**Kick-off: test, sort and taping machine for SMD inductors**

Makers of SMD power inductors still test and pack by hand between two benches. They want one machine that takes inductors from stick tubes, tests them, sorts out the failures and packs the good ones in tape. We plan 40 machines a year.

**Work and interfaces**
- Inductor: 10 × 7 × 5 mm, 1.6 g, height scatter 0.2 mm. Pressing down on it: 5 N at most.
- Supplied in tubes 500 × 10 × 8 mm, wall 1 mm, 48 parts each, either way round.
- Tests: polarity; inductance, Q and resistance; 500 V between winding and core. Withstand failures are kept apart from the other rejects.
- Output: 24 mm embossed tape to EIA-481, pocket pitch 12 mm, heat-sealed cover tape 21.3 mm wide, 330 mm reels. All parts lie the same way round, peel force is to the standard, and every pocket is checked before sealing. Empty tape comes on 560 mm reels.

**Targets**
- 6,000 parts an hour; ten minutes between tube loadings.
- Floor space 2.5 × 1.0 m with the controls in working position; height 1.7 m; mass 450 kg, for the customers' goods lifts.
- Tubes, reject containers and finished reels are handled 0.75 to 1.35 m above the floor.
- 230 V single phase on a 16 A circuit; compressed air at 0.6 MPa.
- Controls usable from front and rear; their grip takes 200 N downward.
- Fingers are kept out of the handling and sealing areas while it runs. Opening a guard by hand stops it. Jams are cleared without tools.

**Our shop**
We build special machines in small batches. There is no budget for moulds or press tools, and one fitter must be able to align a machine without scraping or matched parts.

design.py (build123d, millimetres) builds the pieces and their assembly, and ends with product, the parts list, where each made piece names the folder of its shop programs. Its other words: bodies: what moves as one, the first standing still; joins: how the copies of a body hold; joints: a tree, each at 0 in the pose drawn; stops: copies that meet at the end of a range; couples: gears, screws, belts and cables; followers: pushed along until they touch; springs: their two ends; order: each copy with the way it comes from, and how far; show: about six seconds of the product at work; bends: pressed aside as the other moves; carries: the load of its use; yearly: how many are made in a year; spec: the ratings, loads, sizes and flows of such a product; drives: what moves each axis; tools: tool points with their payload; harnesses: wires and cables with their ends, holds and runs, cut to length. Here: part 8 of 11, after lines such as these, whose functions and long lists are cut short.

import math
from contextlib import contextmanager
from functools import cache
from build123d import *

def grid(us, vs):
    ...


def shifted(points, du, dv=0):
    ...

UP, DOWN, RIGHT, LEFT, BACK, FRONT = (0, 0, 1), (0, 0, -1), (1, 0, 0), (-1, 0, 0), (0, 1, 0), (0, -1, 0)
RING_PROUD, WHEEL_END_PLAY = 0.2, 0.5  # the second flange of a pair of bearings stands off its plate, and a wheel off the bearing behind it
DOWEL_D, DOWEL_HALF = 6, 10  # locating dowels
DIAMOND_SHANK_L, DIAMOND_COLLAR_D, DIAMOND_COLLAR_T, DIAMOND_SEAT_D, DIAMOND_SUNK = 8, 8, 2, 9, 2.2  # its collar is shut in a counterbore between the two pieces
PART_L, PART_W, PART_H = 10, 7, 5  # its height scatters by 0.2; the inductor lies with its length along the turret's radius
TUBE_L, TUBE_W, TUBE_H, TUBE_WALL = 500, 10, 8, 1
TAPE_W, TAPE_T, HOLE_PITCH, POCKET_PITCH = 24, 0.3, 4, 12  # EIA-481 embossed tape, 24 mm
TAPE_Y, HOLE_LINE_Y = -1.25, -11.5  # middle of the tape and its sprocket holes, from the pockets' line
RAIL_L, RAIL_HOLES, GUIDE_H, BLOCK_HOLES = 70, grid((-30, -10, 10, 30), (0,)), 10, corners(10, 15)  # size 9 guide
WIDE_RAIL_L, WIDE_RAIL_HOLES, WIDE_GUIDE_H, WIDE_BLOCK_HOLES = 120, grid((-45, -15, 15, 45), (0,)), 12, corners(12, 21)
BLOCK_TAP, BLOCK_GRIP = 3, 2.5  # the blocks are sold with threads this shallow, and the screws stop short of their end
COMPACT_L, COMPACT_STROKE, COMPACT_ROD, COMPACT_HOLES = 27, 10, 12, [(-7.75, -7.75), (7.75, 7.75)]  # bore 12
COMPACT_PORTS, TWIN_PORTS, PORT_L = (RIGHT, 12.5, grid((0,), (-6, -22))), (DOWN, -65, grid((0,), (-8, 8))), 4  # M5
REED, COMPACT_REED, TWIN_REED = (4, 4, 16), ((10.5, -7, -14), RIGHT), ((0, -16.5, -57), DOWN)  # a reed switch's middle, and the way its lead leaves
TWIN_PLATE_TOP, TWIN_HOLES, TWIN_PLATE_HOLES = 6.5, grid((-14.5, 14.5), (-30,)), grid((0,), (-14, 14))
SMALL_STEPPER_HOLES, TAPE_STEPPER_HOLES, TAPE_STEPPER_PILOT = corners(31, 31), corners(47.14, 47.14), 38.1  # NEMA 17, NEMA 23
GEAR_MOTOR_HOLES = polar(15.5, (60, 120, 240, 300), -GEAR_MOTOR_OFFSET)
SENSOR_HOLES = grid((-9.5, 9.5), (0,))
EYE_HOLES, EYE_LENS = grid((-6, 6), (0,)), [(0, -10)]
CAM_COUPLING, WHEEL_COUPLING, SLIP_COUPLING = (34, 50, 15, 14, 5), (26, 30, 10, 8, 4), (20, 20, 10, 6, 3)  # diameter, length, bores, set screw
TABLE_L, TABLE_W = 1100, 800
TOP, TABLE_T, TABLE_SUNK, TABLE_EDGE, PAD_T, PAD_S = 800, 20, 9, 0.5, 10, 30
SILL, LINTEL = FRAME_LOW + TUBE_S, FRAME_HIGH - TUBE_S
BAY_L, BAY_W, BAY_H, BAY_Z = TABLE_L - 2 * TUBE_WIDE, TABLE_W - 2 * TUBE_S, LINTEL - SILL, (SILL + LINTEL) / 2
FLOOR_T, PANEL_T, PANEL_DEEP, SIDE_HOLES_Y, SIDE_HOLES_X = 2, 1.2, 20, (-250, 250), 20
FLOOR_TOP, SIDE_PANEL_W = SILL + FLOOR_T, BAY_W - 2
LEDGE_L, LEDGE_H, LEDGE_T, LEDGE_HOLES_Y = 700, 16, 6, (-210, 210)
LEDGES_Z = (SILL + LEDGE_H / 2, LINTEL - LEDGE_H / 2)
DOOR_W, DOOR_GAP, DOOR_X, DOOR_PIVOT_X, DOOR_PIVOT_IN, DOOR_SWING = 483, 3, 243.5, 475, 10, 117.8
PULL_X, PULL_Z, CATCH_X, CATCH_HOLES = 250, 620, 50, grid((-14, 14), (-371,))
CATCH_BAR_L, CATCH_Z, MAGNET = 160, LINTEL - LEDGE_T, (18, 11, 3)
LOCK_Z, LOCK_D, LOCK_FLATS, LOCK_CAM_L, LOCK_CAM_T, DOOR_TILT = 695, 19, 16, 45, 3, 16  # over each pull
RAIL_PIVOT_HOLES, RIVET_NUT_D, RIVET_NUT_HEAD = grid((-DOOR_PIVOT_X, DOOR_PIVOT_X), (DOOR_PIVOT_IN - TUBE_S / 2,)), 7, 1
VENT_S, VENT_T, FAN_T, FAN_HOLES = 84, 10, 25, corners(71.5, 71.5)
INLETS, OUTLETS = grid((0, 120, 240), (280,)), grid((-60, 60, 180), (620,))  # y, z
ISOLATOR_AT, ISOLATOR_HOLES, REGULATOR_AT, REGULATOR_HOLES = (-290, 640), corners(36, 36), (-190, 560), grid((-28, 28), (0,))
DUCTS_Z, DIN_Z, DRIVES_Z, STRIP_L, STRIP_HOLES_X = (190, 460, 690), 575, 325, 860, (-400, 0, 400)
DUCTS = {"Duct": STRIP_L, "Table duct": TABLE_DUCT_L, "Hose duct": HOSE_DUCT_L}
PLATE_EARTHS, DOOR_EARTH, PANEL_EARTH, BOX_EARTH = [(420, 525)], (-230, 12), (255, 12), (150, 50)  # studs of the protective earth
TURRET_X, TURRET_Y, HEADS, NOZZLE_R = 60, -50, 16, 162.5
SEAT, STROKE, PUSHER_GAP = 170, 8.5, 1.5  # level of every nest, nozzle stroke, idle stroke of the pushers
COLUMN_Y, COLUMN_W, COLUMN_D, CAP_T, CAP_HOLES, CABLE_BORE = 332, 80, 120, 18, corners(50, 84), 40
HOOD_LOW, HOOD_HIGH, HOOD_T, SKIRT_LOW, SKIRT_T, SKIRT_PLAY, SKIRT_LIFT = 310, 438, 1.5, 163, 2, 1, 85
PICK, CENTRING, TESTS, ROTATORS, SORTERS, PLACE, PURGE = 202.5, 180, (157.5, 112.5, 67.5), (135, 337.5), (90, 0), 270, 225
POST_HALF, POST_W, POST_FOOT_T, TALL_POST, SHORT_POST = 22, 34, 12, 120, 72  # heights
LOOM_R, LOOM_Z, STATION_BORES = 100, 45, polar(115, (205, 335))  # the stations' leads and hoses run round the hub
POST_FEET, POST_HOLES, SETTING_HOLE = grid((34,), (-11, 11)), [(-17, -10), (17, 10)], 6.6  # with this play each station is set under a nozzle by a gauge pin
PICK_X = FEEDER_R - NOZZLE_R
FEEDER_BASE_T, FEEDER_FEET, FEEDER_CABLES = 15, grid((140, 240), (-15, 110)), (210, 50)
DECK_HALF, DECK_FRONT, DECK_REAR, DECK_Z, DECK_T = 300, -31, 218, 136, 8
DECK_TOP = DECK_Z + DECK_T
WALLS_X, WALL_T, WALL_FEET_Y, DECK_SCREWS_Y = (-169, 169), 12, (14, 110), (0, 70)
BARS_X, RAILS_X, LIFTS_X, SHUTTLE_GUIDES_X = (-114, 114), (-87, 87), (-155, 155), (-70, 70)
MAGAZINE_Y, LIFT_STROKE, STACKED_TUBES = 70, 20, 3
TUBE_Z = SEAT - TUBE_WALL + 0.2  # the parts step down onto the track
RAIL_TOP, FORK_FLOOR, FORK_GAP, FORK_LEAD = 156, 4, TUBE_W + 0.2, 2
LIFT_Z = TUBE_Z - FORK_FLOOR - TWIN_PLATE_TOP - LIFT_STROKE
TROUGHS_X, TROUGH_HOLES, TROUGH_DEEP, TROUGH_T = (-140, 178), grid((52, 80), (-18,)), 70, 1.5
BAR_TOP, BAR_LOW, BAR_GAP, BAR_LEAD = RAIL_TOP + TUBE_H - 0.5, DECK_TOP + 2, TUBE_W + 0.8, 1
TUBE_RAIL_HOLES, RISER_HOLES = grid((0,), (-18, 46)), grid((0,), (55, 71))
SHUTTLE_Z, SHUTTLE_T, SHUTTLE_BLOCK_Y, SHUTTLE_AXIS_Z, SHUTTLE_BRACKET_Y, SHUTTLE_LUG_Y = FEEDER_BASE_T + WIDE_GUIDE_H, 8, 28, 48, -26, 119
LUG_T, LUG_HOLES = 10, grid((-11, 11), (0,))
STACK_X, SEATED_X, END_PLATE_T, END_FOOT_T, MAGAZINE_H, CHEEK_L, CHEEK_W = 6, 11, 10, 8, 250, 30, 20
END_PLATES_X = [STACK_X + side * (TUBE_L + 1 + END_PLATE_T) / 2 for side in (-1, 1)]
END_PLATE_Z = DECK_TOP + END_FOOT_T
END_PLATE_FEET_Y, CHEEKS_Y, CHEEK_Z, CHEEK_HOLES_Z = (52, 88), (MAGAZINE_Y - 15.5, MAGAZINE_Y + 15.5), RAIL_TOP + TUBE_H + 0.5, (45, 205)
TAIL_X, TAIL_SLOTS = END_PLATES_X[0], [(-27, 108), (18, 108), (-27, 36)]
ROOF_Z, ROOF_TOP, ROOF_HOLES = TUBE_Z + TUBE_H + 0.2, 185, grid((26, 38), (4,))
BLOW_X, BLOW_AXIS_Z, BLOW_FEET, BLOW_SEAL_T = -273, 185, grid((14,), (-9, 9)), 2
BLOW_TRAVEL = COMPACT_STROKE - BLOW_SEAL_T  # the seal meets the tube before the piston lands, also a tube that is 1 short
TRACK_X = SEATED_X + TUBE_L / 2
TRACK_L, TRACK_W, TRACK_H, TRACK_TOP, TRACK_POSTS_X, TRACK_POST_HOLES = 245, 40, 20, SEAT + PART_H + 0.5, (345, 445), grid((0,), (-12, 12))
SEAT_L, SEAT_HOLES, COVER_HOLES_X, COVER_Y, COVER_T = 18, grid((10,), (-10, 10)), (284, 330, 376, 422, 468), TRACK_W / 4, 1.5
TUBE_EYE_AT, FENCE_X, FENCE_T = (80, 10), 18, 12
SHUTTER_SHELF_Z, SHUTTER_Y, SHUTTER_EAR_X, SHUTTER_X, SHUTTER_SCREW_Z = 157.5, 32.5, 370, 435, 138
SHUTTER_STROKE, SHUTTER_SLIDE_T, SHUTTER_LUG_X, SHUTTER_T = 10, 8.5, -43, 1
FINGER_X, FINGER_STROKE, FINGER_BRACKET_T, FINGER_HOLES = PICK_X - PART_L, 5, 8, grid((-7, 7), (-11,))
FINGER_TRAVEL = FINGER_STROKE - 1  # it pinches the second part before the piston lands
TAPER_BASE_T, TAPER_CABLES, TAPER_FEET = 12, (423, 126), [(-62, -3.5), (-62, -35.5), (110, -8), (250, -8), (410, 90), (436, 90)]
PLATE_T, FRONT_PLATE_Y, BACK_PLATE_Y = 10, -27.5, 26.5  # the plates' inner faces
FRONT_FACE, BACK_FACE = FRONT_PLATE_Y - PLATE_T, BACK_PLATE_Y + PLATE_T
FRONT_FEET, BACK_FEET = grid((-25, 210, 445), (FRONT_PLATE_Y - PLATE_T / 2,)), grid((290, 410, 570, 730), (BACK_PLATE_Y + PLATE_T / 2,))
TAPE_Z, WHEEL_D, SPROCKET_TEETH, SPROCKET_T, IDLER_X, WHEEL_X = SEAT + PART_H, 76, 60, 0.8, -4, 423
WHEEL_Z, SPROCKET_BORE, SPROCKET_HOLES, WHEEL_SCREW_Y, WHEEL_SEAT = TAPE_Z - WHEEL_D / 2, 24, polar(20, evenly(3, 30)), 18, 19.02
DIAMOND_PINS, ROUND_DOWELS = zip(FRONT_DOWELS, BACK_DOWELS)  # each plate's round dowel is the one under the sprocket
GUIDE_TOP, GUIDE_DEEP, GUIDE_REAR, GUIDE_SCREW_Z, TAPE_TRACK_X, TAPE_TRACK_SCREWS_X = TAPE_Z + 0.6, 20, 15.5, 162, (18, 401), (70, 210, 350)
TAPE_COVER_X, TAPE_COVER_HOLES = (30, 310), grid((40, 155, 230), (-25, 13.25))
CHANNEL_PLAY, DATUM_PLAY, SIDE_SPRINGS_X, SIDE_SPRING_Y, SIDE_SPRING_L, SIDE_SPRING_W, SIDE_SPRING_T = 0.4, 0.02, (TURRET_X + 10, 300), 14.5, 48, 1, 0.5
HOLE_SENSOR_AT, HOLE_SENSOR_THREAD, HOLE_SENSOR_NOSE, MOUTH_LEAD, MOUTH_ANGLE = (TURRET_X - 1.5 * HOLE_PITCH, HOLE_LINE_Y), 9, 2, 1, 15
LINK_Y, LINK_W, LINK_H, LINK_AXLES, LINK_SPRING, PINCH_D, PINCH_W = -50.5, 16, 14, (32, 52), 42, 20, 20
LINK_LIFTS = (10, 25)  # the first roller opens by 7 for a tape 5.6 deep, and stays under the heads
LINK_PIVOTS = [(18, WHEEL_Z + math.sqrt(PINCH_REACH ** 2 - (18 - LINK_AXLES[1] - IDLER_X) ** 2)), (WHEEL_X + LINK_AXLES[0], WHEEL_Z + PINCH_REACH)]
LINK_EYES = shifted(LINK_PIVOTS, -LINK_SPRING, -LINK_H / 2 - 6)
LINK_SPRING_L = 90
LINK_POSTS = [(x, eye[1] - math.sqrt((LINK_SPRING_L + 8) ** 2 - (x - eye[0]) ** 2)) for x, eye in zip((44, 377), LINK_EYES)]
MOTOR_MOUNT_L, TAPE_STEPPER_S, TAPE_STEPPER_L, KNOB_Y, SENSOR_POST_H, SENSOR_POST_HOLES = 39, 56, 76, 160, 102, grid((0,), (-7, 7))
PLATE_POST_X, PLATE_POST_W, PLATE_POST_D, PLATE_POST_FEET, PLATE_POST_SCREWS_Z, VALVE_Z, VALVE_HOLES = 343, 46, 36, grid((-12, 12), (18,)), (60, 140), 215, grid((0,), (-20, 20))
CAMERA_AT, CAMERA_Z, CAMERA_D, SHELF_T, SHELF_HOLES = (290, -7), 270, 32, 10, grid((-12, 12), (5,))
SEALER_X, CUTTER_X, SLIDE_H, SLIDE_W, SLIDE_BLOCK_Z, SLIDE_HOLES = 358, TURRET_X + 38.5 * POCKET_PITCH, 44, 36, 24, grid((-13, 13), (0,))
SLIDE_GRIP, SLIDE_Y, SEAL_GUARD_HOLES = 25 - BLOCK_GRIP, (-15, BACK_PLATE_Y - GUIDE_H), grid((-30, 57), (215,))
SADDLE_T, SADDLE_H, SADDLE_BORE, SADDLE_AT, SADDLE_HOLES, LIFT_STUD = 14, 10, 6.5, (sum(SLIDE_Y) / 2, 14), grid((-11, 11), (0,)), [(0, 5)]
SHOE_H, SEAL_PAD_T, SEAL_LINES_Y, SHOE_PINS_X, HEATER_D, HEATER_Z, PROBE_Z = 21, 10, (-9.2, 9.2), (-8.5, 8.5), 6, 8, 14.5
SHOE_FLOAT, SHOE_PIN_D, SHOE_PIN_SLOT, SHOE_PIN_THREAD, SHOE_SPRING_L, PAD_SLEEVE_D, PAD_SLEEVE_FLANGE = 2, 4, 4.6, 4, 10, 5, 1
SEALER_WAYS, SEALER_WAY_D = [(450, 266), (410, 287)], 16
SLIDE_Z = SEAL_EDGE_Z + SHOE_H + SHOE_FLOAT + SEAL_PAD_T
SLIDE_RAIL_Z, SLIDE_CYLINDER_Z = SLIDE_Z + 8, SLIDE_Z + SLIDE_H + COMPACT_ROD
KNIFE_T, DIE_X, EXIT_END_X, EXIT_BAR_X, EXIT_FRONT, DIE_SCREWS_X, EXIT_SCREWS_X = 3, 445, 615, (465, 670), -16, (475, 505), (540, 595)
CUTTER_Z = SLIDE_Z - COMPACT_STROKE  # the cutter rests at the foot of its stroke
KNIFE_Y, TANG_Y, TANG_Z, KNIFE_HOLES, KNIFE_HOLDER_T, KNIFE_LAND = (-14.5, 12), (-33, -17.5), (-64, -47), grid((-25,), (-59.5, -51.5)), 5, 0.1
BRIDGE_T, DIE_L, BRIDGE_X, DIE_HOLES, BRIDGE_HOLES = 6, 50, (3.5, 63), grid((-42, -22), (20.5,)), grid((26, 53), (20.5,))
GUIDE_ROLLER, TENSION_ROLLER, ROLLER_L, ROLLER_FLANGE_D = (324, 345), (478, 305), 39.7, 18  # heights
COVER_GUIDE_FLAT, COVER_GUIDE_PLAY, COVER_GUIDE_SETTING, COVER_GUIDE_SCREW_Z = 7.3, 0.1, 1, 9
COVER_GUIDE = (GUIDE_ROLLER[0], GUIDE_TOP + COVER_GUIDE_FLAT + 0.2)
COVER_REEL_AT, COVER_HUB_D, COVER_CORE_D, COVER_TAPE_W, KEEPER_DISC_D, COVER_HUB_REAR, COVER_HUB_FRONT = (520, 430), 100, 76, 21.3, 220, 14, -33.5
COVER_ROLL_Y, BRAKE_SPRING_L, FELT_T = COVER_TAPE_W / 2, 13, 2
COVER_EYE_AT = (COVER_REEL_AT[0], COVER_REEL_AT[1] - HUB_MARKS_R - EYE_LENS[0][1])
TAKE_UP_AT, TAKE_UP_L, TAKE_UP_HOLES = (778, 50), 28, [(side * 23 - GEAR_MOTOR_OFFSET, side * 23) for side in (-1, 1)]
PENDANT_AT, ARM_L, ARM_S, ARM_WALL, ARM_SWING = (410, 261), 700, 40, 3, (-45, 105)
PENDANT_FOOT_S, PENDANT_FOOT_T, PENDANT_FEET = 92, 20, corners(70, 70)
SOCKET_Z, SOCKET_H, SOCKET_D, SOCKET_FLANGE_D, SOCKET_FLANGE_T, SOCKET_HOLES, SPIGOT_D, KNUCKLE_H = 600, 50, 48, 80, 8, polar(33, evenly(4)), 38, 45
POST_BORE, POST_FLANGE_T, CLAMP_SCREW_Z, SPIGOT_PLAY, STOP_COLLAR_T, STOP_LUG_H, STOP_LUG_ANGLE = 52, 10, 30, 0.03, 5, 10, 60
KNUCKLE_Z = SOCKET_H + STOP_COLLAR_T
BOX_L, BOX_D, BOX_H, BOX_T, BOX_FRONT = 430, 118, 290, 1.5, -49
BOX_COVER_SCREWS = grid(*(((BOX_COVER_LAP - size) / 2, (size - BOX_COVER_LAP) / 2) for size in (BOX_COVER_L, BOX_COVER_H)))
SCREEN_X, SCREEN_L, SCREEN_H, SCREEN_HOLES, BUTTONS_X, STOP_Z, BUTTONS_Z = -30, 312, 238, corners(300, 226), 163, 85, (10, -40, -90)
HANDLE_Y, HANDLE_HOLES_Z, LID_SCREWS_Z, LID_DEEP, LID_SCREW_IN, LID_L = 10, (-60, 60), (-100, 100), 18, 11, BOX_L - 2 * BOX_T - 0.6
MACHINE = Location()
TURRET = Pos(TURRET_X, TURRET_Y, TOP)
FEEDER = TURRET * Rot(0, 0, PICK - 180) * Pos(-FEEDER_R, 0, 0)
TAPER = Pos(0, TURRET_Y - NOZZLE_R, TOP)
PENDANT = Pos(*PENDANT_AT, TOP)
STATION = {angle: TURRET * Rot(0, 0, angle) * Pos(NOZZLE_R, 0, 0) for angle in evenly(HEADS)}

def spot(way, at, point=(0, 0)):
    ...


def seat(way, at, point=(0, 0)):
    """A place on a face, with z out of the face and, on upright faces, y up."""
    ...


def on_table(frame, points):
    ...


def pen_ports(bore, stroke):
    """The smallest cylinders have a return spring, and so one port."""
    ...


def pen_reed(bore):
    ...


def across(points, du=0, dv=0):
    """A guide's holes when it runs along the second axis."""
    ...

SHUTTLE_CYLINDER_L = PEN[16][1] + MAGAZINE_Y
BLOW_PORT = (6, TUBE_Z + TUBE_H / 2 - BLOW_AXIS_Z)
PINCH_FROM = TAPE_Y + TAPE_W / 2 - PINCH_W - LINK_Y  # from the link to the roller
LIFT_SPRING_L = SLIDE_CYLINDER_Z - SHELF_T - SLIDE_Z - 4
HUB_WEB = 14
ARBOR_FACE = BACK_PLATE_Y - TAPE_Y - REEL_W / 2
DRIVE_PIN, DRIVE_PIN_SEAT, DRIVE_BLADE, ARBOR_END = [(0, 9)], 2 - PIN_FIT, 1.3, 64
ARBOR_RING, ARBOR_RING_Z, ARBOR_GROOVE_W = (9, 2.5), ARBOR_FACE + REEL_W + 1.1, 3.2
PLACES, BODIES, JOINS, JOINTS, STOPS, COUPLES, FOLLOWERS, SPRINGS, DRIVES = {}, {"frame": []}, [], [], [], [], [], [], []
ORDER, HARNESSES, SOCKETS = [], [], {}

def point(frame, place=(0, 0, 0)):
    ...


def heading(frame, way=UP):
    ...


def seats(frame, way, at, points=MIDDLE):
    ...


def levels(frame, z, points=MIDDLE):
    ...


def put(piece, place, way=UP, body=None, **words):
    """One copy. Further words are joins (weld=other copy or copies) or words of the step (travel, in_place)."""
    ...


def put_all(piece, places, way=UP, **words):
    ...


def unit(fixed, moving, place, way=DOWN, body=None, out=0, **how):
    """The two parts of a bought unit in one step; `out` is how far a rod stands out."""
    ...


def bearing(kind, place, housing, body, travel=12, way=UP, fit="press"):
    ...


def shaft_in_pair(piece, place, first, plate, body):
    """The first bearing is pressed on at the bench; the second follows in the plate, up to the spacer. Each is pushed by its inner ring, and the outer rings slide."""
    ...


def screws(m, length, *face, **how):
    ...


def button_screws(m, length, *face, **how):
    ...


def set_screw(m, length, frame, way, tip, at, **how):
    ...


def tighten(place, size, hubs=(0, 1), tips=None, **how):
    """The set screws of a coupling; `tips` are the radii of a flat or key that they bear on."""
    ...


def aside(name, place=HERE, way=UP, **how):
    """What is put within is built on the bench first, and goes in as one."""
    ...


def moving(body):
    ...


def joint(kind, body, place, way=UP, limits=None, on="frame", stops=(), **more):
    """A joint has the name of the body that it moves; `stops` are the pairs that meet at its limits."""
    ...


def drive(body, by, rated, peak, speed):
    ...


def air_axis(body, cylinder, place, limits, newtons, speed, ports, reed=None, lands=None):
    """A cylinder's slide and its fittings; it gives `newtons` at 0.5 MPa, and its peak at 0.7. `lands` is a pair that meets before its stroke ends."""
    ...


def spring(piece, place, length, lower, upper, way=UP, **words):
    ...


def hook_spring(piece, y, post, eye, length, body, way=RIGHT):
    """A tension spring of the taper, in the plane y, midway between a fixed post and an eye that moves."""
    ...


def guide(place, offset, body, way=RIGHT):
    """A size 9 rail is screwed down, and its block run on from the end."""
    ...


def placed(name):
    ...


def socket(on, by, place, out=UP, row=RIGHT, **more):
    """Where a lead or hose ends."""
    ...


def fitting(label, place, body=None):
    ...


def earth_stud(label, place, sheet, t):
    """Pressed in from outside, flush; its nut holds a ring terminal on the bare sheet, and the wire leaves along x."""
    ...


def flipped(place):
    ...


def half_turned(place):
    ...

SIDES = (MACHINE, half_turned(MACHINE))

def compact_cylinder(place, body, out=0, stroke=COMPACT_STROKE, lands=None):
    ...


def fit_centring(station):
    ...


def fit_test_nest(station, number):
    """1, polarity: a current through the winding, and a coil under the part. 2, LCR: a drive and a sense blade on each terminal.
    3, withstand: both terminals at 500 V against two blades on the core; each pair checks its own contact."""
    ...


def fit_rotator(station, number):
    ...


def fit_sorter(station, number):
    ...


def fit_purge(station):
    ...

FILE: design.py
def fit_stations():
    kinds = [(angle, fit, (number,)) for angles, fit in ((SORTERS, fit_sorter), (ROTATORS, fit_rotator), (TESTS, fit_test_nest)) for number, angle in enumerate(angles, 1)]
    kinds += [(CENTRING, fit_centring, ()), (PURGE, fit_purge, ())]
    for angle, fit, number in kinds:
        with aside(f"station at {angle}"):
            fit(STATION[angle], *number)
        put_all("Station screw", levels(STATION[angle], POST_FOOT_T, POST_FEET), travel=22)


def fit_shuttle():
    top = SHUTTLE_Z + SHUTTLE_T
    for x in SHUTTLE_GUIDES_X:
        rail = FEEDER * Pos(x, SHUTTLE_BLOCK_Y + MAGAZINE_Y / 2, FEEDER_BASE_T) * Rot(0, 0, 90)
        put("Wide rail", rail)
        screws(3, 8, rail, UP, 3, WIDE_RAIL_HOLES)
        put("Wide block", rail * Pos(-MAGAZINE_Y / 2, 0, 0), LEFT, "shuttle")
    with moving("shuttle"):
        with aside("shuttle"):
            put("Shuttle plate", FEEDER * Pos(0, 0, SHUTTLE_Z))
            for place in levels(FEEDER, top, grid(BARS_X, (0,))):
                put("Shuttle riser", place)
                screws(4, 16, place, DOWN, -SHUTTLE_T, RISER_HOLES)
        screws(3, 8, FEEDER, UP, top - BLOCK_GRIP, [hole for x in SHUTTLE_GUIDES_X for hole in across(WIDE_BLOCK_HOLES, x, SHUTTLE_BLOCK_Y)])
    nose = half_turned(FEEDER * seat(BACK, SHUTTLE_BRACKET_Y + LUG_T / 2 + SHUTTLE_CYLINDER_L, (0, SHUTTLE_AXIS_Z)))
    with aside("shuttle cylinder"):
        air_axis("shuttle", unit("Shuttle cylinder", "Shuttle rod", nose, body="shuttle"), nose, (0, MAGAZINE_Y), 90, 150, pen_ports(16, MAGAZINE_Y), pen_reed(16))
        put("Shuttle bracket", FEEDER * Pos(0, SHUTTLE_BRACKET_Y, FEEDER_BASE_T), FRONT)
        put("Shuttle nut", FEEDER * seat(FRONT, SHUTTLE_LUG_Y - LUG_T / 2, (0, SHUTTLE_AXIS_Z)), DOWN, "shuttle")
        put("Shuttle lug", FEEDER * Pos(0, SHUTTLE_LUG_Y, top), BACK, "shuttle")
    screws(4, 50, FEEDER, UP, SHUTTLE_AXIS_Z + 9, shifted(LUG_HOLES, 0, SHUTTLE_BRACKET_Y))
    with moving("shuttle"):
        screws(4, 30, FEEDER, UP, SHUTTLE_AXIS_Z + 9, shifted(LUG_HOLES, 0, SHUTTLE_LUG_Y))


def fit_magazine_end(x, inward):
    place = FEEDER * Pos(x, 0, END_PLATE_Z)
    put("Magazine end", place)
    for y in CHEEKS_Y:
        put("Magazine cheek", FEEDER * Pos(x + inward * END_PLATE_T / 2, y, CHEEK_Z) * Rot(0, 0, 90 - 90 * inward))
    screws(4, 20, place, (-inward, 0, 0), -inward * END_PLATE_T / 2, grid(CHEEKS_Y, CHEEK_HOLES_Z))


def fit_deck():
    put("Deck", FEEDER * Pos(0, 0, DECK_Z))
    for place in levels(FEEDER, DECK_TOP, grid(RAILS_X, (0,))):
        put("Tube rail", place)
        screws(4, 12, place, UP, RAIL_TOP - DECK_TOP - 7, TUBE_RAIL_HOLES)
    for piece, x, hand in zip(("Left trough", "Right trough"), TROUGHS_X, (-1, 1)):
        put(piece, FEEDER * Pos(x, 0, DECK_Z), DOWN)
        button_screws(4, 8, FEEDER, DOWN, DECK_Z - TROUGH_T, [(x + hand * u, v) for u, v in TROUGH_HOLES])
    put("Magazine foot", FEEDER * Pos(END_PLATES_X[1], 0, DECK_TOP))
    fit_magazine_end(END_PLATES_X[1], -1)
    screws(4, 25, FEEDER, DOWN, DECK_Z, grid(END_PLATES_X[1:], END_PLATE_FEET_Y))
    with aside("tail stock"):
        put("Tail plate", FEEDER * Pos(TAIL_X, 0, DECK_TOP))
        fit_magazine_end(TAIL_X, 1)
        roof = FEEDER * Pos(TAIL_X + END_PLATE_T / 2, 0, ROOF_Z)
        put("Tail roof", roof, RIGHT)
        screws(3, 16, roof, LEFT, -END_PLATE_T, ROOF_HOLES)
        with aside("blow head", FEEDER, LEFT):
            put("Blow bracket", FEEDER * Pos(BLOW_X, 0, END_PLATE_Z))
            compact_cylinder(FEEDER * seat(RIGHT, BLOW_X, (0, BLOW_AXIS_Z)), "blow head", BLOW_TRAVEL, BLOW_TRAVEL, ["Blow seal-1", "Stick tube-1"])
            nozzle = FEEDER * Pos(BLOW_X + COMPACT_ROD + BLOW_TRAVEL, 0, BLOW_AXIS_Z)
            head = put("Blow nozzle", nozzle, RIGHT, "blow head")
            put("Blow seal", nozzle * seat(RIGHT, 12, (0, BLOW_PORT[1])), body="blow head", glue=head)
            fitting("blow air", nozzle * seat(FRONT, -8, BLOW_PORT), "blow head")
        screws(4, 12, FEEDER, DOWN, DECK_TOP + 4.5, grid((TAIL_X,), END_PLATE_FEET_Y) + shifted(BLOW_FEET, BLOW_X))
    screws(5, 12, FEEDER, UP, END_PLATE_Z - 4, shifted(TAIL_SLOTS, TAIL_X))


def fit_feed_track():
    track = FEEDER * Pos(TRACK_X, 0, TRACK_TOP)
    with aside("feed track"):
        put("Feed track", track)
        put("Fibre head", FEEDER * seat(DOWN, TRACK_TOP - TRACK_H, (PICK_X, 0)))
        bracket = FEEDER * Pos(FINGER_X, -TRACK_W / 2, SEAT + PART_H / 2)
        put("Finger bracket", bracket, FRONT)
        screws(3, 12, bracket, FRONT, -FINGER_BRACKET_T, FINGER_HOLES)
        nose = bracket * seat(BACK, -FINGER_BRACKET_T) * Rot(0, 0, 90)
        cylinder = unit("Finger cylinder", "Finger rod", nose, body="finger", out=FINGER_TRAVEL)
        air_axis("finger", cylinder, nose, (-FINGER_TRAVEL, 0), 10, 200, pen_ports(6, FINGER_STROKE), lands=[cylinder[1], "Inductor-1"])
    screws(4, 20, FEEDER, UP, TRACK_TOP - 8, [hole for x in TRACK_POSTS_X for hole in shifted(TRACK_POST_HOLES, x)])
    put_all("Inductor", levels(FEEDER, SEAT, [(PICK_X - k * PART_L, 0) for k in range(1, 4)]), rests="Feed track-1")
    for y in (-COVER_Y, COVER_Y):
        put("Track cover", track * Pos(0, y, 0))
        button_screws(3, 6, FEEDER, UP, TRACK_TOP + COVER_T, grid(COVER_HOLES_X, (y,)))
    put("Tube seat", track)
    screws(3, 12, track, UP, FENCE_T - 5.5, SEAT_HOLES)
    eye = FEEDER * Pos(*TUBE_EYE_AT, TRACK_TOP + FENCE_T)
    put("Photo eye", eye)
    screws(3, 10, eye, UP, 5, EYE_HOLES)
    with aside("shutter"):
        shelf, slide = FEEDER * Pos(SHUTTER_EAR_X, SHUTTER_Y, SHUTTER_SHELF_Z), FEEDER * Pos(SHUTTER_X, SHUTTER_Y, SHUTTER_SHELF_Z + GUIDE_H)
        put("Shutter shelf", shelf)
        guide(slide * Pos(0, 0, -GUIDE_H), 0, "shutter")
        with moving("shutter"):
            put("Shutter slide", slide)
            put("Shutter nut", slide * seat(LEFT, SHUTTER_LUG_X, (0, SHUTTER_SLIDE_T / 2)), BACK)
        nose = shelf * seat(RIGHT, 0, (0, GUIDE_H + SHUTTER_SLIDE_T / 2)) * Rot(0, 0, 90)
        air_axis("shutter", unit("Shutter cylinder", "Shutter rod", nose, body="shutter", out=SHUTTER_STROKE), nose, (-SHUTTER_STROKE, 0), 10, 300, pen_ports(6, SHUTTER_STROKE), pen_reed(6))
    screws(4, 30, FEEDER, BACK, 2 * SHUTTER_Y - TRACK_W / 2 - 4.5, grid(TRACK_POSTS_X, (SHUTTER_SCREW_Z,)))


def fit_shutter_blade():
    """It reaches over the apron, and so follows it."""
    slide = placed("Shutter slide-1")
    with moving("shutter"):
        put("Shutter", slide * Pos(0, 0, SHUTTER_SLIDE_T))
        screws(3, 12, slide, UP, SHUTTER_SLIDE_T + SHUTTER_T, BLOCK_HOLES)


def fit_feeder():
    with aside("feeder base"):
        put("Feeder base", FEEDER)
        put_all("Feeder wall", levels(FEEDER, FEEDER_BASE_T, grid(WALLS_X, (0,))))
        put_all("Track post", levels(FEEDER, FEEDER_BASE_T, grid(TRACK_POSTS_X, (0,))))
        screws(5, 20, FEEDER, DOWN, 6, grid(WALLS_X, WALL_FEET_Y) + [hole for x in TRACK_POSTS_X for hole in shifted(TRACK_POST_HOLES, x)])
    screws(8, 20, FEEDER, UP, FEEDER_BASE_T - TABLE_SUNK, FEEDER_FEET)
    for k, (place, inward) in enumerate(zip(levels(FEEDER, LIFT_Z, grid(LIFTS_X, (0,))), (RIGHT, LEFT)), 1):
        air_axis(f"tube lift {k}", unit("Lift cylinder", "Lift rods", place, UP, f"tube lift {k}", LIFT_STROKE), place, (-LIFT_STROKE, 0), 28, 150, TWIN_PORTS, TWIN_REED)
        screws(3, 25, place, inward, 8 * inward[0], TWIN_HOLES)
    fit_shuttle()
    with aside("deck"):
        fit_deck()
    screws(4, 12, FEEDER, UP, DECK_TOP - 4.5, grid(WALLS_X, DECK_SCREWS_Y))
    with moving("shuttle"):
        for place in levels(FEEDER, BAR_LOW, grid(BARS_X, (0,))):
            put("Shuttle bar", place)
            screws(4, 20, place, UP, BAR_TOP - BAR_LOW - 5.5, RISER_HOLES)
    for k, place in enumerate(levels(FEEDER, TUBE_Z - FORK_FLOOR, grid(LIFTS_X, (0,))), 1):
        with moving(f"tube lift {k}"):
            put("Lift fork", place)
            screws(3, 10, place, UP, FORK_FLOOR + 1, TWIN_PLATE_HOLES)
    seated, stack = FEEDER * Pos(SEATED_X, 0, TUBE_Z), FEEDER * Pos(STACK_X, MAGAZINE_Y, BAR_TOP)
    tube = put("Stick tube", seated, [(60, 0, 0), (0, 0, 60)], "seated tube")
    fit_feed_track()
    under = lowest = put("Stick tube", stack, body="tube stack")
    for k in range(1, STACKED_TUBES):
        under = put("Stick tube", stack * Pos(0, 0, k * TUBE_H), body="tube stack", rests=under)
    for body, place, fall, riding in (("seated tube", seated, TUBE_Z - RAIL_TOP, [tube, "Lift fork-1", "Lift fork-2"]), ("tube stack", stack, BAR_TOP - RAIL_TOP, [lowest, "Shuttle bar-1", "Shuttle bar-2"])):
        joint("slide", body, place, UP, (-fall, 0), lifts_off=True)
        FOLLOWERS.append({"joint": body, "between": riding, "toward": -1})


def fit_pinch_link(number, tape, **more):
    body, k = f"pinch link {number}", number - 1
    pivot, link = TAPER * seat(FRONT, FRONT_FACE, LINK_PIVOTS[k]), TAPER * Pos(*spot(BACK, LINK_Y, LINK_PIVOTS[k]))
    put("Spring post", TAPER * seat(FRONT, FRONT_FACE, LINK_POSTS[k]))
    axle = link * seat(BACK, 0, (-LINK_AXLES[1 - k], 0))
    with aside(body, way=[(-10, 0, 7), (0, 0, 40)]), moving(body):
        lever = put("Pinch link", link)
        pin = put("Pinch axle", axle, press=lever)
        roller = put("Pinch roller", axle * Pos(0, 0, PINCH_FROM), body=f"pinch roller {number}")
        put("Small clip", axle * Pos(0, 0, PINCH_FROM + PINCH_W + 0.2), LEFT, snap=pin)
        put("Spring eye", link * seat(DOWN, -LINK_H / 2, (-LINK_SPRING, -LINK_W / 2)))
    put("Link spacer", pivot, BACK, travel=20)
    put("Link pivot", pivot)
    hook_spring("Link spring", LINK_Y - LINK_W / 2, LINK_POSTS[k], LINK_EYES[k], LINK_SPRING_L, body)
    joint("hinge", body, pivot, DOWN, (0, LINK_LIFTS[k]), stops=([roller, tape], [pin, "Front plate-1"]), **more)
    joint("hinge", f"pinch roller {number}", axle, on=body)


def fit_tape_drive():
    idler, wheel = (TAPER * Pos(x, 0, WHEEL_Z) for x in (IDLER_X, WHEEL_X))
    shaft_in_pair("Idler shaft", idler, idler * seat(FRONT, FRONT_FACE - RING_PROUD), "Front plate-1", "idler wheel")
    with moving("idler wheel"):
        put("Tape wheel", idler, BACK)
        set_screw(4, 6, idler, UP, 4.5, (0, WHEEL_SCREW_Y))
    rings = [bearing("Wheel", wheel * seat(way, y), plate, "tape wheel", fit="glue") for way, y, plate in ((BACK, FRONT_PLATE_Y, "Front plate-1"), (FRONT, BACK_PLATE_Y, "Back plate-1"))]
    clutch, motor = wheel * seat(BACK, BACK_FACE + 2.5), wheel * seat(FRONT, BACK_FACE + MOTOR_MOUNT_L)
    with moving("tape wheel"):
        with aside("tape wheel"):
            put("Tape wheel", wheel)
            sprocket = put("Sprocket", wheel * Pos(0, HOLE_LINE_Y, 0), FRONT)
            screws(3, 8, wheel, FRONT, HOLE_LINE_Y - SPROCKET_T / 2, SPROCKET_HOLES)
        put("Wheel shaft", wheel, FRONT, press=rings[0])
        set_screw(4, 6, wheel, UP, 4.5, (0, WHEEL_SCREW_Y))
        put("Wheel coupling", clutch)
    put("Stepper mount", wheel * Pos(0, BACK_FACE, 0), BACK)
    stepper = unit("Tape stepper", "Tape stepper shaft", motor, body="tape wheel")
    screws(4, 50, motor, DOWN, -5, TAPE_STEPPER_HOLES)
    with moving("tape wheel"):
        tighten(clutch, WHEEL_COUPLING)
        knob = wheel * seat(BACK, KNOB_Y)
        put("Pitch knob", knob)
        set_screw(4, 10, knob, BACK, 4, (0, 11))
    joint("hinge", "idler wheel", idler, BACK)
    joint("hinge", "tape wheel", wheel, BACK)
    drive("tape wheel", stepper, 1.2, 1.8, 360)
    return sprocket


def fit_seal_shoes(slide):
    pad = slide * Pos(0, 0, -SEAL_PAD_T)
    with aside("seal shoes", way=DOWN):
        holder = put("Seal pad", pad)
        put_all("Pad sleeve", levels(pad, 0, SLIDE_HOLES), DOWN, press=holder)
        for k, shoe in enumerate(levels(pad, -SHOE_FLOAT - SHOE_H, grid((0,), SEAL_LINES_Y)), 1):
            body = f"seal shoe {k}"
            spring("Shoe spring", shoe * seat(DOWN, SHOE_H + SHOE_SPRING_L), SHOE_SPRING_L, "sealer", body)
            with moving(body):
                with aside(body, way=DOWN):
                    blade = put("Seal shoe", shoe)
                    put("Heater", shoe * seat(RIGHT, -SLIDE_W / 2, (0, HEATER_Z)))
                    set_screw(3, 10, shoe, UP, HEATER_Z + HEATER_D / 2, (0, 0))
                    put("Thermocouple", shoe * seat(RIGHT, SLIDE_W / 2, (0, PROBE_Z)))
                pins = put_all("Shoe pin", levels(shoe, SHOE_H, grid(SHOE_PINS_X, (0,))))
            joint("slide", body, shoe, UP, (0, SHOE_FLOAT), on="sealer", stops=([pins[0], holder], [blade, holder]))
            FOLLOWERS.append({"joint": body, "between": [blade, "Carrier tape-1"], "toward": -1})
    screws(3, 20, pad, DOWN, -PAD_SLEEVE_FLANGE, SLIDE_HOLES)
    joint_face = slide * seat(RIGHT, SLIDE_W / 2 + SADDLE_T, SADDLE_AT)
    put("Lead saddle", flipped(joint_face), DOWN)
    put("Lead saddle", joint_face)
    screws(3, 30, joint_face, UP, SADDLE_T - 3.5, SADDLE_HOLES)


def fit_knife(slide):
    put("Knife holder", slide, DOWN)
    screws(3, 12, slide, DOWN, -KNIFE_HOLDER_T, SLIDE_HOLES)
    put("Knife", slide * seat(RIGHT, -KNIFE_T / 2), DOWN)
    screws(3, 10, slide, LEFT, -KNIFE_T / 2, KNIFE_HOLES)


def fit_tool_slide(body, x, z, fit_tool):
    slide, shelf = TAPER * Pos(x, 0, z), TAPER * Pos(x, 0, SLIDE_CYLINDER_Z - SHELF_T)
    guide(TAPER * seat(FRONT, BACK_PLATE_Y, (x, SLIDE_RAIL_Z)) * Rot(0, 0, 90), z + SLIDE_BLOCK_Z - SLIDE_RAIL_Z, body)
    with moving(body):
        with aside(body, way=FRONT):
            put("Tool slide", slide)
            fit_tool(slide)
        screws(3, 25, slide, FRONT, BACK_PLATE_Y - GUIDE_H - SLIDE_GRIP, across(BLOCK_HOLES, 0, SLIDE_BLOCK_Z))
    put("Cylinder shelf", shelf)
    screws(4, 16, shelf, BACK, BACK_FACE - 4.5, SHELF_HOLES)
    compact_cylinder(shelf * seat(DOWN, SHELF_T), body, SLIDE_Z - z)


def fit_sealer():
    fit_tool_slide("sealer", SEALER_X, SLIDE_Z, fit_seal_shoes)
    studs = [stud for z in (SLIDE_CYLINDER_Z - SHELF_T, SLIDE_Z) for stud in shifted(LIFT_STUD, SEALER_X, z)]
    for place, body in zip(seats(TAPER, FRONT, SLIDE_Y[0], studs), ("frame", "sealer")):
        put("Spring stud", place, body=body)
    hook_spring("Lift spring", SLIDE_Y[0] - 5, *studs, LIFT_SPRING_L, "sealer")
    put("Lead grommet", TAPER * seat(BACK, BACK_PLATE_Y, SEALER_WAYS[0]), snap="Back plate-1", travel=16)
    guard = TAPER * Pos(SEALER_X, 0, 0)
    put("Seal guard", guard, [(0, 0, 18), (0, -100, 0)])
    button_screws(4, 8, guard, FRONT, BACK_PLATE_Y - COVER_T, SEAL_GUARD_HOLES)

def fit_cover_reel():
    for k, place in enumerate(seats(TAPER, FRONT, BACK_PLATE_Y, [TENSION_ROLLER, GUIDE_ROLLER]), 1):
        with aside(f"guide roller {k}", place):
            put("Roller axle" if k > 1 else "Tension spindle", place)
            put("Guide roller" if k > 1 else "Tension roller", place, DOWN, f"guide roller {k}")
        joint("hinge", f"guide roller {k}", place)
    place = TAPER * seat(FRONT, BACK_PLATE_Y, COVER_GUIDE)
    with aside("cover guide", place):
        put("Roller axle", place)
        put("Cover guide", place, DOWN)
    set_screw(4, 6, place, BACK, 5.97 / 2, (0, COVER_GUIDE_SCREW_Z))
    spindle, hub, roll = (TAPER * seat(FRONT, y, COVER_REEL_AT) for y in (BACK_PLATE_Y, COVER_HUB_REAR, COVER_ROLL_Y))
    put("Cover spindle", spindle)
    screws(5, 10, spindle, DOWN, 5.5 - PLATE_T)
    felt = put("Brake felt", hub * Pos(0, 0, -FELT_T))
    core = put("Cover hub", hub, body="cover reel")
    put("Washer", hub * Pos(0, 0, HUB_WEB))
    put("Brake spring", hub * Pos(0, 0, HUB_WEB + 1.6))
    put("Lock nut", hub * Pos(0, 0, HUB_WEB + 1.6 + BRAKE_SPRING_L))
    eye = TAPER * seat(BACK, BACK_FACE, COVER_EYE_AT)
    put("Photo eye", eye)
    screws(3, 10, eye, UP, 5, EYE_HOLES)
    with moving("cover reel"):
        put("Hub ring", hub * Pos(0, 0, COVER_HUB_REAR), snap=core)
        put("Cover roll", roll)
        put("Keeper disc", roll * Pos(0, 0, COVER_TAPE_W))
        keeper = roll * Pos(0, 0, COVER_TAPE_W + COVER_T)
        put("Keeper ring", keeper)
        set_screw(5, 12, keeper, RIGHT, COVER_CORE_D / 2 - 0.1, (0, 10))
    joint("hinge", "cover reel", hub, holds_by=[felt, core])


def fit_take_up():
    arbor, housing = TAPER * seat(FRONT, BACK_PLATE_Y, TAKE_UP_AT), TAPER * Pos(*spot(BACK, BACK_FACE, TAKE_UP_AT))
    spindle = shaft_in_pair("Reel arbor", arbor, arbor, "Back plate-1", "take-up reel")
    with moving("take-up reel"):
        put_all("Drive pin", levels(arbor, ARBOR_FACE - 6, DRIVE_PIN), press=spindle)
        clutch = housing * seat(BACK, 1.5)
        put("Slip coupling", clutch)
        tighten(clutch, SLIP_COUPLING, [0])
    motor = housing * seat(FRONT, TAKE_UP_L)
    with aside("winder", way=BACK):
        put("Winder housing", housing)
        gear_motor = unit("Reel motor", "Reel motor shaft", motor, body="take-up reel")
        screws(3, 8, motor, UP, 4, GEAR_MOTOR_HOLES)
    screws(4, 30, housing, BACK, TAKE_UP_L - 6, TAKE_UP_HOLES)
    with moving("take-up reel"):
        tighten(clutch, SLIP_COUPLING, [1], travel=30)
        keeper = put("Arbor ring", arbor * Pos(0, 0, ARBOR_RING_Z), snap=spindle)
        put("Tape reel", arbor * Pos(0, 0, ARBOR_FACE), snap=keeper)
    joint("hinge", "take-up reel", arbor, DOWN)
    drive("take-up reel", gear_motor, 0.15, 0.15, 180)  # the slip coupling limits the torque; motor shaft and arbor are one body


def fit_taper():
    with aside("taper"):
        base = put("Taper base", TAPER)
        put_all("Locating dowel", levels(TAPER, TAPER_BASE_T - DOWEL_HALF, ROUND_DOWELS), press=base)
        put_all("Diamond pin", levels(TAPER, TAPER_BASE_T - DIAMOND_SUNK, DIAMOND_PINS), press=base)
        put("Back plate", TAPER * Pos(0, BACK_PLATE_Y, 0))
        post = TAPER * Pos(PLATE_POST_X, BACK_FACE, TAPER_BASE_T)
        put("Plate post", post)
        screws(5, 16, TAPER, FRONT, BACK_PLATE_Y + 5.5, grid((PLATE_POST_X,), PLATE_POST_SCREWS_Z))
        put("Front plate", TAPER * Pos(0, FRONT_PLATE_Y, 0))
        screws(5, 16, TAPER, DOWN, 6, FRONT_FEET + BACK_FEET + shifted(PLATE_POST_FEET, PLATE_POST_X, BACK_FACE))
        valve = post * seat(RIGHT, PLATE_POST_W / 2, (PLATE_POST_D / 2, VALVE_Z - TAPER_BASE_T))
        put("Seal valve", valve)
        screws(3, 25, valve, UP, 18, VALVE_HOLES)
        sprocket = fit_tape_drive()
        track, cutter = TAPER * Pos(0, 0, GUIDE_TOP), TAPER * Pos(CUTTER_X, 0, GUIDE_TOP)
        with aside("tape track"):
            put("Tape track", track)
            sensor = put("Hole sensor", track * seat(DOWN, -GUIDE_DEEP, HOLE_SENSOR_AT))
        SOCKETS["tape hole"] = socket(sensor, "lead", placed(sensor) * Pos(0, 0, 10), pitch=1)
        screws(4, 12, TAPER, FRONT, FRONT_FACE + 4.5, grid(TAPE_TRACK_SCREWS_X, (GUIDE_SCREW_Z,)))
        for piece in ("Exit bar", "Cutter track", "Exit chute"):
            put(piece, cutter)
        screws(4, 50, TAPER, FRONT, EXIT_FRONT, grid(DIE_SCREWS_X + EXIT_SCREWS_X, (GUIDE_SCREW_Z,)))
        tape = put("Carrier tape", TAPER * Pos(TURRET_X, 0, TAPE_Z), body="tape")
        put_all("Inductor", [TAPER * Pos(TURRET_X + k * POCKET_PITCH, 0, SEAT) * Rot(0, 0, 90) for k in range(1, 4)], body="tape", rests=tape)
        put_all("Side spring", levels(TAPER, TAPE_Z, grid(SIDE_SPRINGS_X, (SIDE_SPRING_Y,))))
        put("Tape cover", track)
        screws(2, 5, track, UP, COVER_T, TAPE_COVER_HOLES)
        fit_pinch_link(1, "Carrier tail-1", after={"skirt": SKIRT_LIFT})
        fit_pinch_link(2, tape)
        fit_sealer()
        for piece, holes in (("Cutter die", DIE_HOLES), ("Tape bridge", BRIDGE_HOLES)):
            put(piece, cutter)
            screws(4, 12, cutter, UP, BRIDGE_T, holes)
        fit_tool_slide("cutter", CUTTER_X, CUTTER_Z, fit_knife)
        shelf = TAPER * Pos(*CAMERA_AT, CAMERA_Z)
        put("Camera shelf", shelf)
        screws(4, 16, shelf, BACK, BACK_FACE - 4.5 - CAMERA_AT[1], SHELF_HOLES)
        put("Camera", shelf)
        set_screw(4, 6, shelf, LEFT, -CAMERA_D / 2, (0, SHELF_T / 2))
        fit_cover_reel()
        fit_take_up()
    for k, way in enumerate((UP, [(0, 0, 24), (0, 40, 0)], UP)):  # the middle pair goes in under the track, from behind
        screws(6, 16, TAPER, UP, TAPER_BASE_T - 6, TAPER_FEET[2 * k:2 * k + 2], singly=True, travel=24, way=way)
    post = TAPER * Pos(WHEEL_X, KNOB_Y, 0)
    with aside("pitch sensor", way=RIGHT, travel=50):
        put("Sensor post", post)
        put("Slot sensor", post * Pos(0, 0, SENSOR_POST_H) * Rot(0, 0, 90))
        screws(3, 8, post, UP, SENSOR_POST_H + 3, across(SENSOR_HOLES))
    screws(4, 30, post, DOWN, -TABLE_T, SENSOR_POST_HOLES, travel=90)
    joint("slide", "tape", TAPER * Pos(TURRET_X, 0, TAPE_Z), RIGHT, (0, SPROCKET_TEETH * HOLE_PITCH), comes_out=True)
    COUPLES.append({"follows": "tape", "drive": "tape wheel", "ratio": SPROCKET_TEETH * HOLE_PITCH / 360, "between": [tape, sprocket]})


def fit_control_box(top):
    front = top * seat(FRONT, BOX_FRONT, (0, -BOX_H / 2))
    box = put("Control box", top * seat(BACK, BOX_FRONT, (0, -BOX_H / 2)))
    earth_stud("box", placed(box) * seat(BACK, -BOX_H / 2, BOX_EARTH), box, BOX_T)
    put("Box support", top * Pos(0, 0, -BOX_T), BACK)
    screen, stop = front * Pos(SCREEN_X, 0, 0), front * Pos(BUTTONS_X, STOP_Z, 0)
    put("Touch screen", screen)
    button_screws(4, 8, screen, DOWN, -BOX_T, SCREEN_HOLES)
    put("Stop guard", stop)
    put("Stop button", stop * Pos(0, 0, 2))
    put("Button nut", stop * seat(DOWN, -BOX_T))
    put_all("Push button", levels(front, 0, grid((BUTTONS_X,), BUTTONS_Z)), snap=box)  # start, halt, reset
    handle = top * seat(RIGHT, BOX_L / 2, (HANDLE_Y, -BOX_H / 2))
    put("Box handle", handle)
    button_screws(5, 10, handle, DOWN, -BOX_T, grid((0,), HANDLE_HOLES_Z))


def fit_pendant():
    near, far = levels(PENDANT, SOCKET_Z, [(0, 0), (ARM_L, 0)])
    with aside("pendant post"):
        foot = put("Pendant foot", PENDANT)
        post = put("Pendant post", PENDANT * Pos(0, 0, PENDANT_FOOT_T), weld=foot)
        put("Post flange", near, weld=post)
    screws(8, 30, PENDANT, DOWN, -TABLE_T, PENDANT_FEET, travel=90)
    ends = ((near, "frame", "frame", "arm", ARM_SWING), (half_turned(far), "control box", "arm", "control box", (-ARM_SWING[1], -ARM_SWING[0])))
    with aside("arm"), moving("arm"):
        arm = put("Arm", near * Pos(ARM_L / 2, 0, KNUCKLE_Z + KNUCKLE_H / 2))
        knuckles = [put("Arm knuckle", end[0] * Pos(0, 0, KNUCKLE_Z), LEFT, weld=arm) for end in ends]
        collars = [put("Stop collar", end[0] * Pos(0, 0, SOCKET_H), DOWN, weld=knuckle, travel=70) for knuckle, end in zip(knuckles, ends)]
        for knuckle, collar, (place, holder, on, body, limits) in zip(knuckles, collars, ends):
            put("Knuckle plug", place * Pos(0, 0, KNUCKLE_Z + KNUCKLE_H), press=knuckle)
            with moving(holder):
                sleeve = put("Swivel socket", place, DOWN)
            put("Knuckle clip", place * Pos(0, 0, -2.1), DOWN, snap=knuckle)
            joint("hinge", body, place, UP, limits, on, ([collar, sleeve], [collar, sleeve]), holds_by=[f"Clamp screw-{len(PLACES['Swivel socket'])}", knuckle])
    screws(6, 16, near, UP, SOCKET_FLANGE_T, SOCKET_HOLES, singly=True)
    with moving("control box"):
        with aside("control box", way=DOWN, travel=20):
            fit_control_box(far)
        screws(6, 16, far, UP, SOCKET_FLANGE_T, SOCKET_HOLES, singly=True)
    for place, holder, *_ in ends:
        put("Clamp screw", place * seat(RIGHT, (SPIGOT_D - SPIGOT_PLAY) / 2, (0, CLAMP_SCREW_Z)), body=holder, travel=10)


def fit_lids():
    for piece, way in zip(DUCTS, ([(0, 0, 100), (0, -8, 0), (0, 0, 120)], [(0, 0, 90), (0, 300, 0)], UP)):
        for number, place in enumerate(PLACES[piece], 1):
            put(f"{piece} lid", place, way, snap=f"{piece}-{number}")
    far = PENDANT * Pos(ARM_L, 0, SOCKET_Z)
    with moving("control box"):
        back = far * seat(FRONT, BOX_FRONT + BOX_D, (0, -BOX_H / 2))
        with aside("box lid", back, DOWN):
            lid = put("Box lid", back)
            for way in (LEFT, RIGHT):
                put_all("Clinch nut", seats(back, way, way[0] * (BOX_T - LID_L / 2), grid(LID_SCREWS_Z, (LID_SCREW_IN,))), press=lid)
            put_all("Clinch nut", seats(back, UP, BOX_T, BOX_COVER_SCREWS), press=lid)
            put("Box cover", back * Pos(0, 0, -BOX_T), DOWN)
            button_screws(3, 6, back, DOWN, -BOX_T, BOX_COVER_SCREWS)
        for way in (LEFT, RIGHT):
            button_screws(3, 6, far, way, way[0] * BOX_L / 2, shifted(grid((BOX_FRONT + BOX_D - LID_SCREW_IN,), LID_SCREWS_Z), 0, -BOX_H / 2))


def fit_panels():
    for piece, way, vents in (("Left panel", LEFT, INLETS), ("Right panel", RIGHT, OUTLETS)):
        face = way[0] * TABLE_L / 2
        with aside(piece.lower(), way=way):
            panel = put(piece, seat((-way[0], 0, 0), face, (0, BAY_Z)))
            for vent in seats(MACHINE, way, face, vents):
                put("Vent cover", vent)
                if vents is OUTLETS:
                    put("Fan", vent * seat(DOWN, -PANEL_T))
                    screws(4, 35, vent, DOWN, -PANEL_T - FAN_T, FAN_HOLES)
                else:
                    button_screws(4, 10, vent, DOWN, -PANEL_T, FAN_HOLES)
            if vents is INLETS:
                earth_stud("left panel", placed(panel) * seat(RIGHT, -SIDE_PANEL_W / 2, PANEL_EARTH) * Rot(0, 0, 90), panel, PANEL_T)
                for service, at, holes in (("Isolator", ISOLATOR_AT, ISOLATOR_HOLES), ("Regulator", REGULATOR_AT, REGULATOR_HOLES)):
                    put(service, seat(way, face, at))
                    button_screws(4, 8, seat(way, face, at), DOWN, -PANEL_T, holes)
        button_screws(4, 8, MACHINE, way, face, grid(LEDGE_HOLES_Y, LEDGES_Z))


def fit_catches():
    for side in SIDES:
        for x in (-CATCH_X, CATCH_X):
            put("Door catch", side * Pos(x, CATCH_HOLES[0][1], CATCH_Z), FRONT)
            screws(4, 20, side, DOWN, CATCH_Z - 15, shifted(CATCH_HOLES, x), travel=30)


def fit_doors():
    for side, where, rails in zip(SIDES, ("front", "rear"), (("Sill rail-1", "Front rail-1"), ("Sill rail-2", "Rear rail-1"))):
        for piece, hand in (("Left door", -1), ("Right door", 1)):
            body, pivot = f"{where} {piece.lower()}", (hand * DOOR_PIVOT_X, DOOR_PIVOT_IN - TABLE_W / 2)
            catch = f"Door catch-{len(PLACES.get('Door pull', [])) + 1}"
            nuts = [put("Rivet nut", side * seat(way, z, pivot), crimp=rail, travel=15) for way, z, rail in zip((UP, DOWN), (SILL, LINTEL), rails)]
            hooked = {"at": point(side, (0, -TABLE_W / 2, LINTEL - DOOR_GAP)), "axis": heading(side, LEFT), "angle": DOOR_TILT}  # top first, the tongue under the rail
            with aside(body, side, FRONT, travel=100, turn=hooked), moving(body):
                leaf = put(piece, side * seat(BACK, -TABLE_W / 2, (hand * DOOR_X, BAY_Z)))
                put("Door pull", side * seat(BACK, -TABLE_W / 2, (hand * PULL_X, PULL_Z)), DOWN, snap=leaf)
                lock = side * seat(BACK, -TABLE_W / 2, (hand * PULL_X, LOCK_Z))
                latch = [put("Door lock", lock, DOWN, snap=leaf), put("Lock cam", lock, body=f"{body} lock")]
                magnet = put("Interlock magnet", side * seat(BACK, PANEL_T - TABLE_W / 2, (hand * CATCH_X, CATCH_Z - 18 + MAGNET[1] / 2)), glue=leaf)
                earth_stud(body, placed(leaf) * seat((hand, 0, 0), -hand * DOOR_W / 2, DOOR_EARTH) * Rot(0, 0, 90), leaf, PANEL_T)
            put("Door washer", side * Pos(*pivot, SILL + RIVET_NUT_HEAD), FRONT)
            for nut, inward in zip(nuts, (60, -60)):
                put("Door pivot", placed(nut) * Pos(0, 0, RIVET_NUT_HEAD), [(0, 0, 30), (0, inward, 0)])
            leg = min(range(4), key=lambda k: (PLACES["Leg"][k].position - Vector(point(side, pivot))).length)
            joint("hinge", body, side * Pos(*pivot, SILL), (0, 0, hand), (0, DOOR_SWING), stops=([magnet, catch], [leaf, f"Leg-{leg + 1}"]), after={f"{body} lock": 90})
            joint("hinge", f"{body} lock", lock, UP, (0, 90), on=body, stops=(latch, latch), holds_by=latch)


# ======== Wiring and hoses

CEILING, LOW, MID, HIGH = TOP - TABLE_T, *DUCTS_Z
MAINS_LANE, FIBRE_LANE, MOTOR_LANE, CONTROL_LANE, SENSOR_LANE = 21, 28, 30, 37, 51  # depths in the ducts of the electrical plate
RISER_LOW, FORK_SNAP, SPRINGY, STIFF = CEILING - 45, 12, {"robot", "flex", "hose", "fibre"}, {"screened", "coax"}
SCREW_PLUG = {"keyed": "label", "fitted_in_place": True}  # its cores are screwed in after threading
PLUG_L = {"pluggable": 10, "C13": 44, "D-sub": 34, "Micro-Fit": 8, "RJ45": 22, "BNC": 28, "JST": 3, "M8": 30, "M12": 40, "ferrule": 5, "ring": 11, "screw": 2, "solder": 1}
COLUMN_BORE, FEEDER_BORE, TAPER_BORE = on_table(TURRET, [(0, COLUMN_Y)]) + on_table(FEEDER, [FEEDER_CABLES]) + on_table(TAPER, [TAPER_CABLES])
LEFT_BORE, RIGHT_BORE = on_table(TURRET, STATION_BORES)
WIRE_COLOURS = {"PE": "green-yellow", "L": "brown", "N": "blue", "+24V": "red", "GND": "black"}
CORE_COLOURS = ("white", "brown", "green", "yellow", "grey", "pink", "blue", "red")
DRIVERS = {"Servo drive-1": 4, "Servo drive-2": 2.6, "Stepper driver-1": 1.5, "Stepper driver-2": 1.5, "Stepper driver-3": 3}  # amps of their motors
PHASES, COILS, ENCODER, PULSES = "U V W PE", "A+ A- B+ B-", "5V 0V DATA+ DATA- CLOCK+ CLOCK-", "STEP+ STEP- DIR+ DIR- ENABLE+ ENABLE- ALARM+ ALARM-"
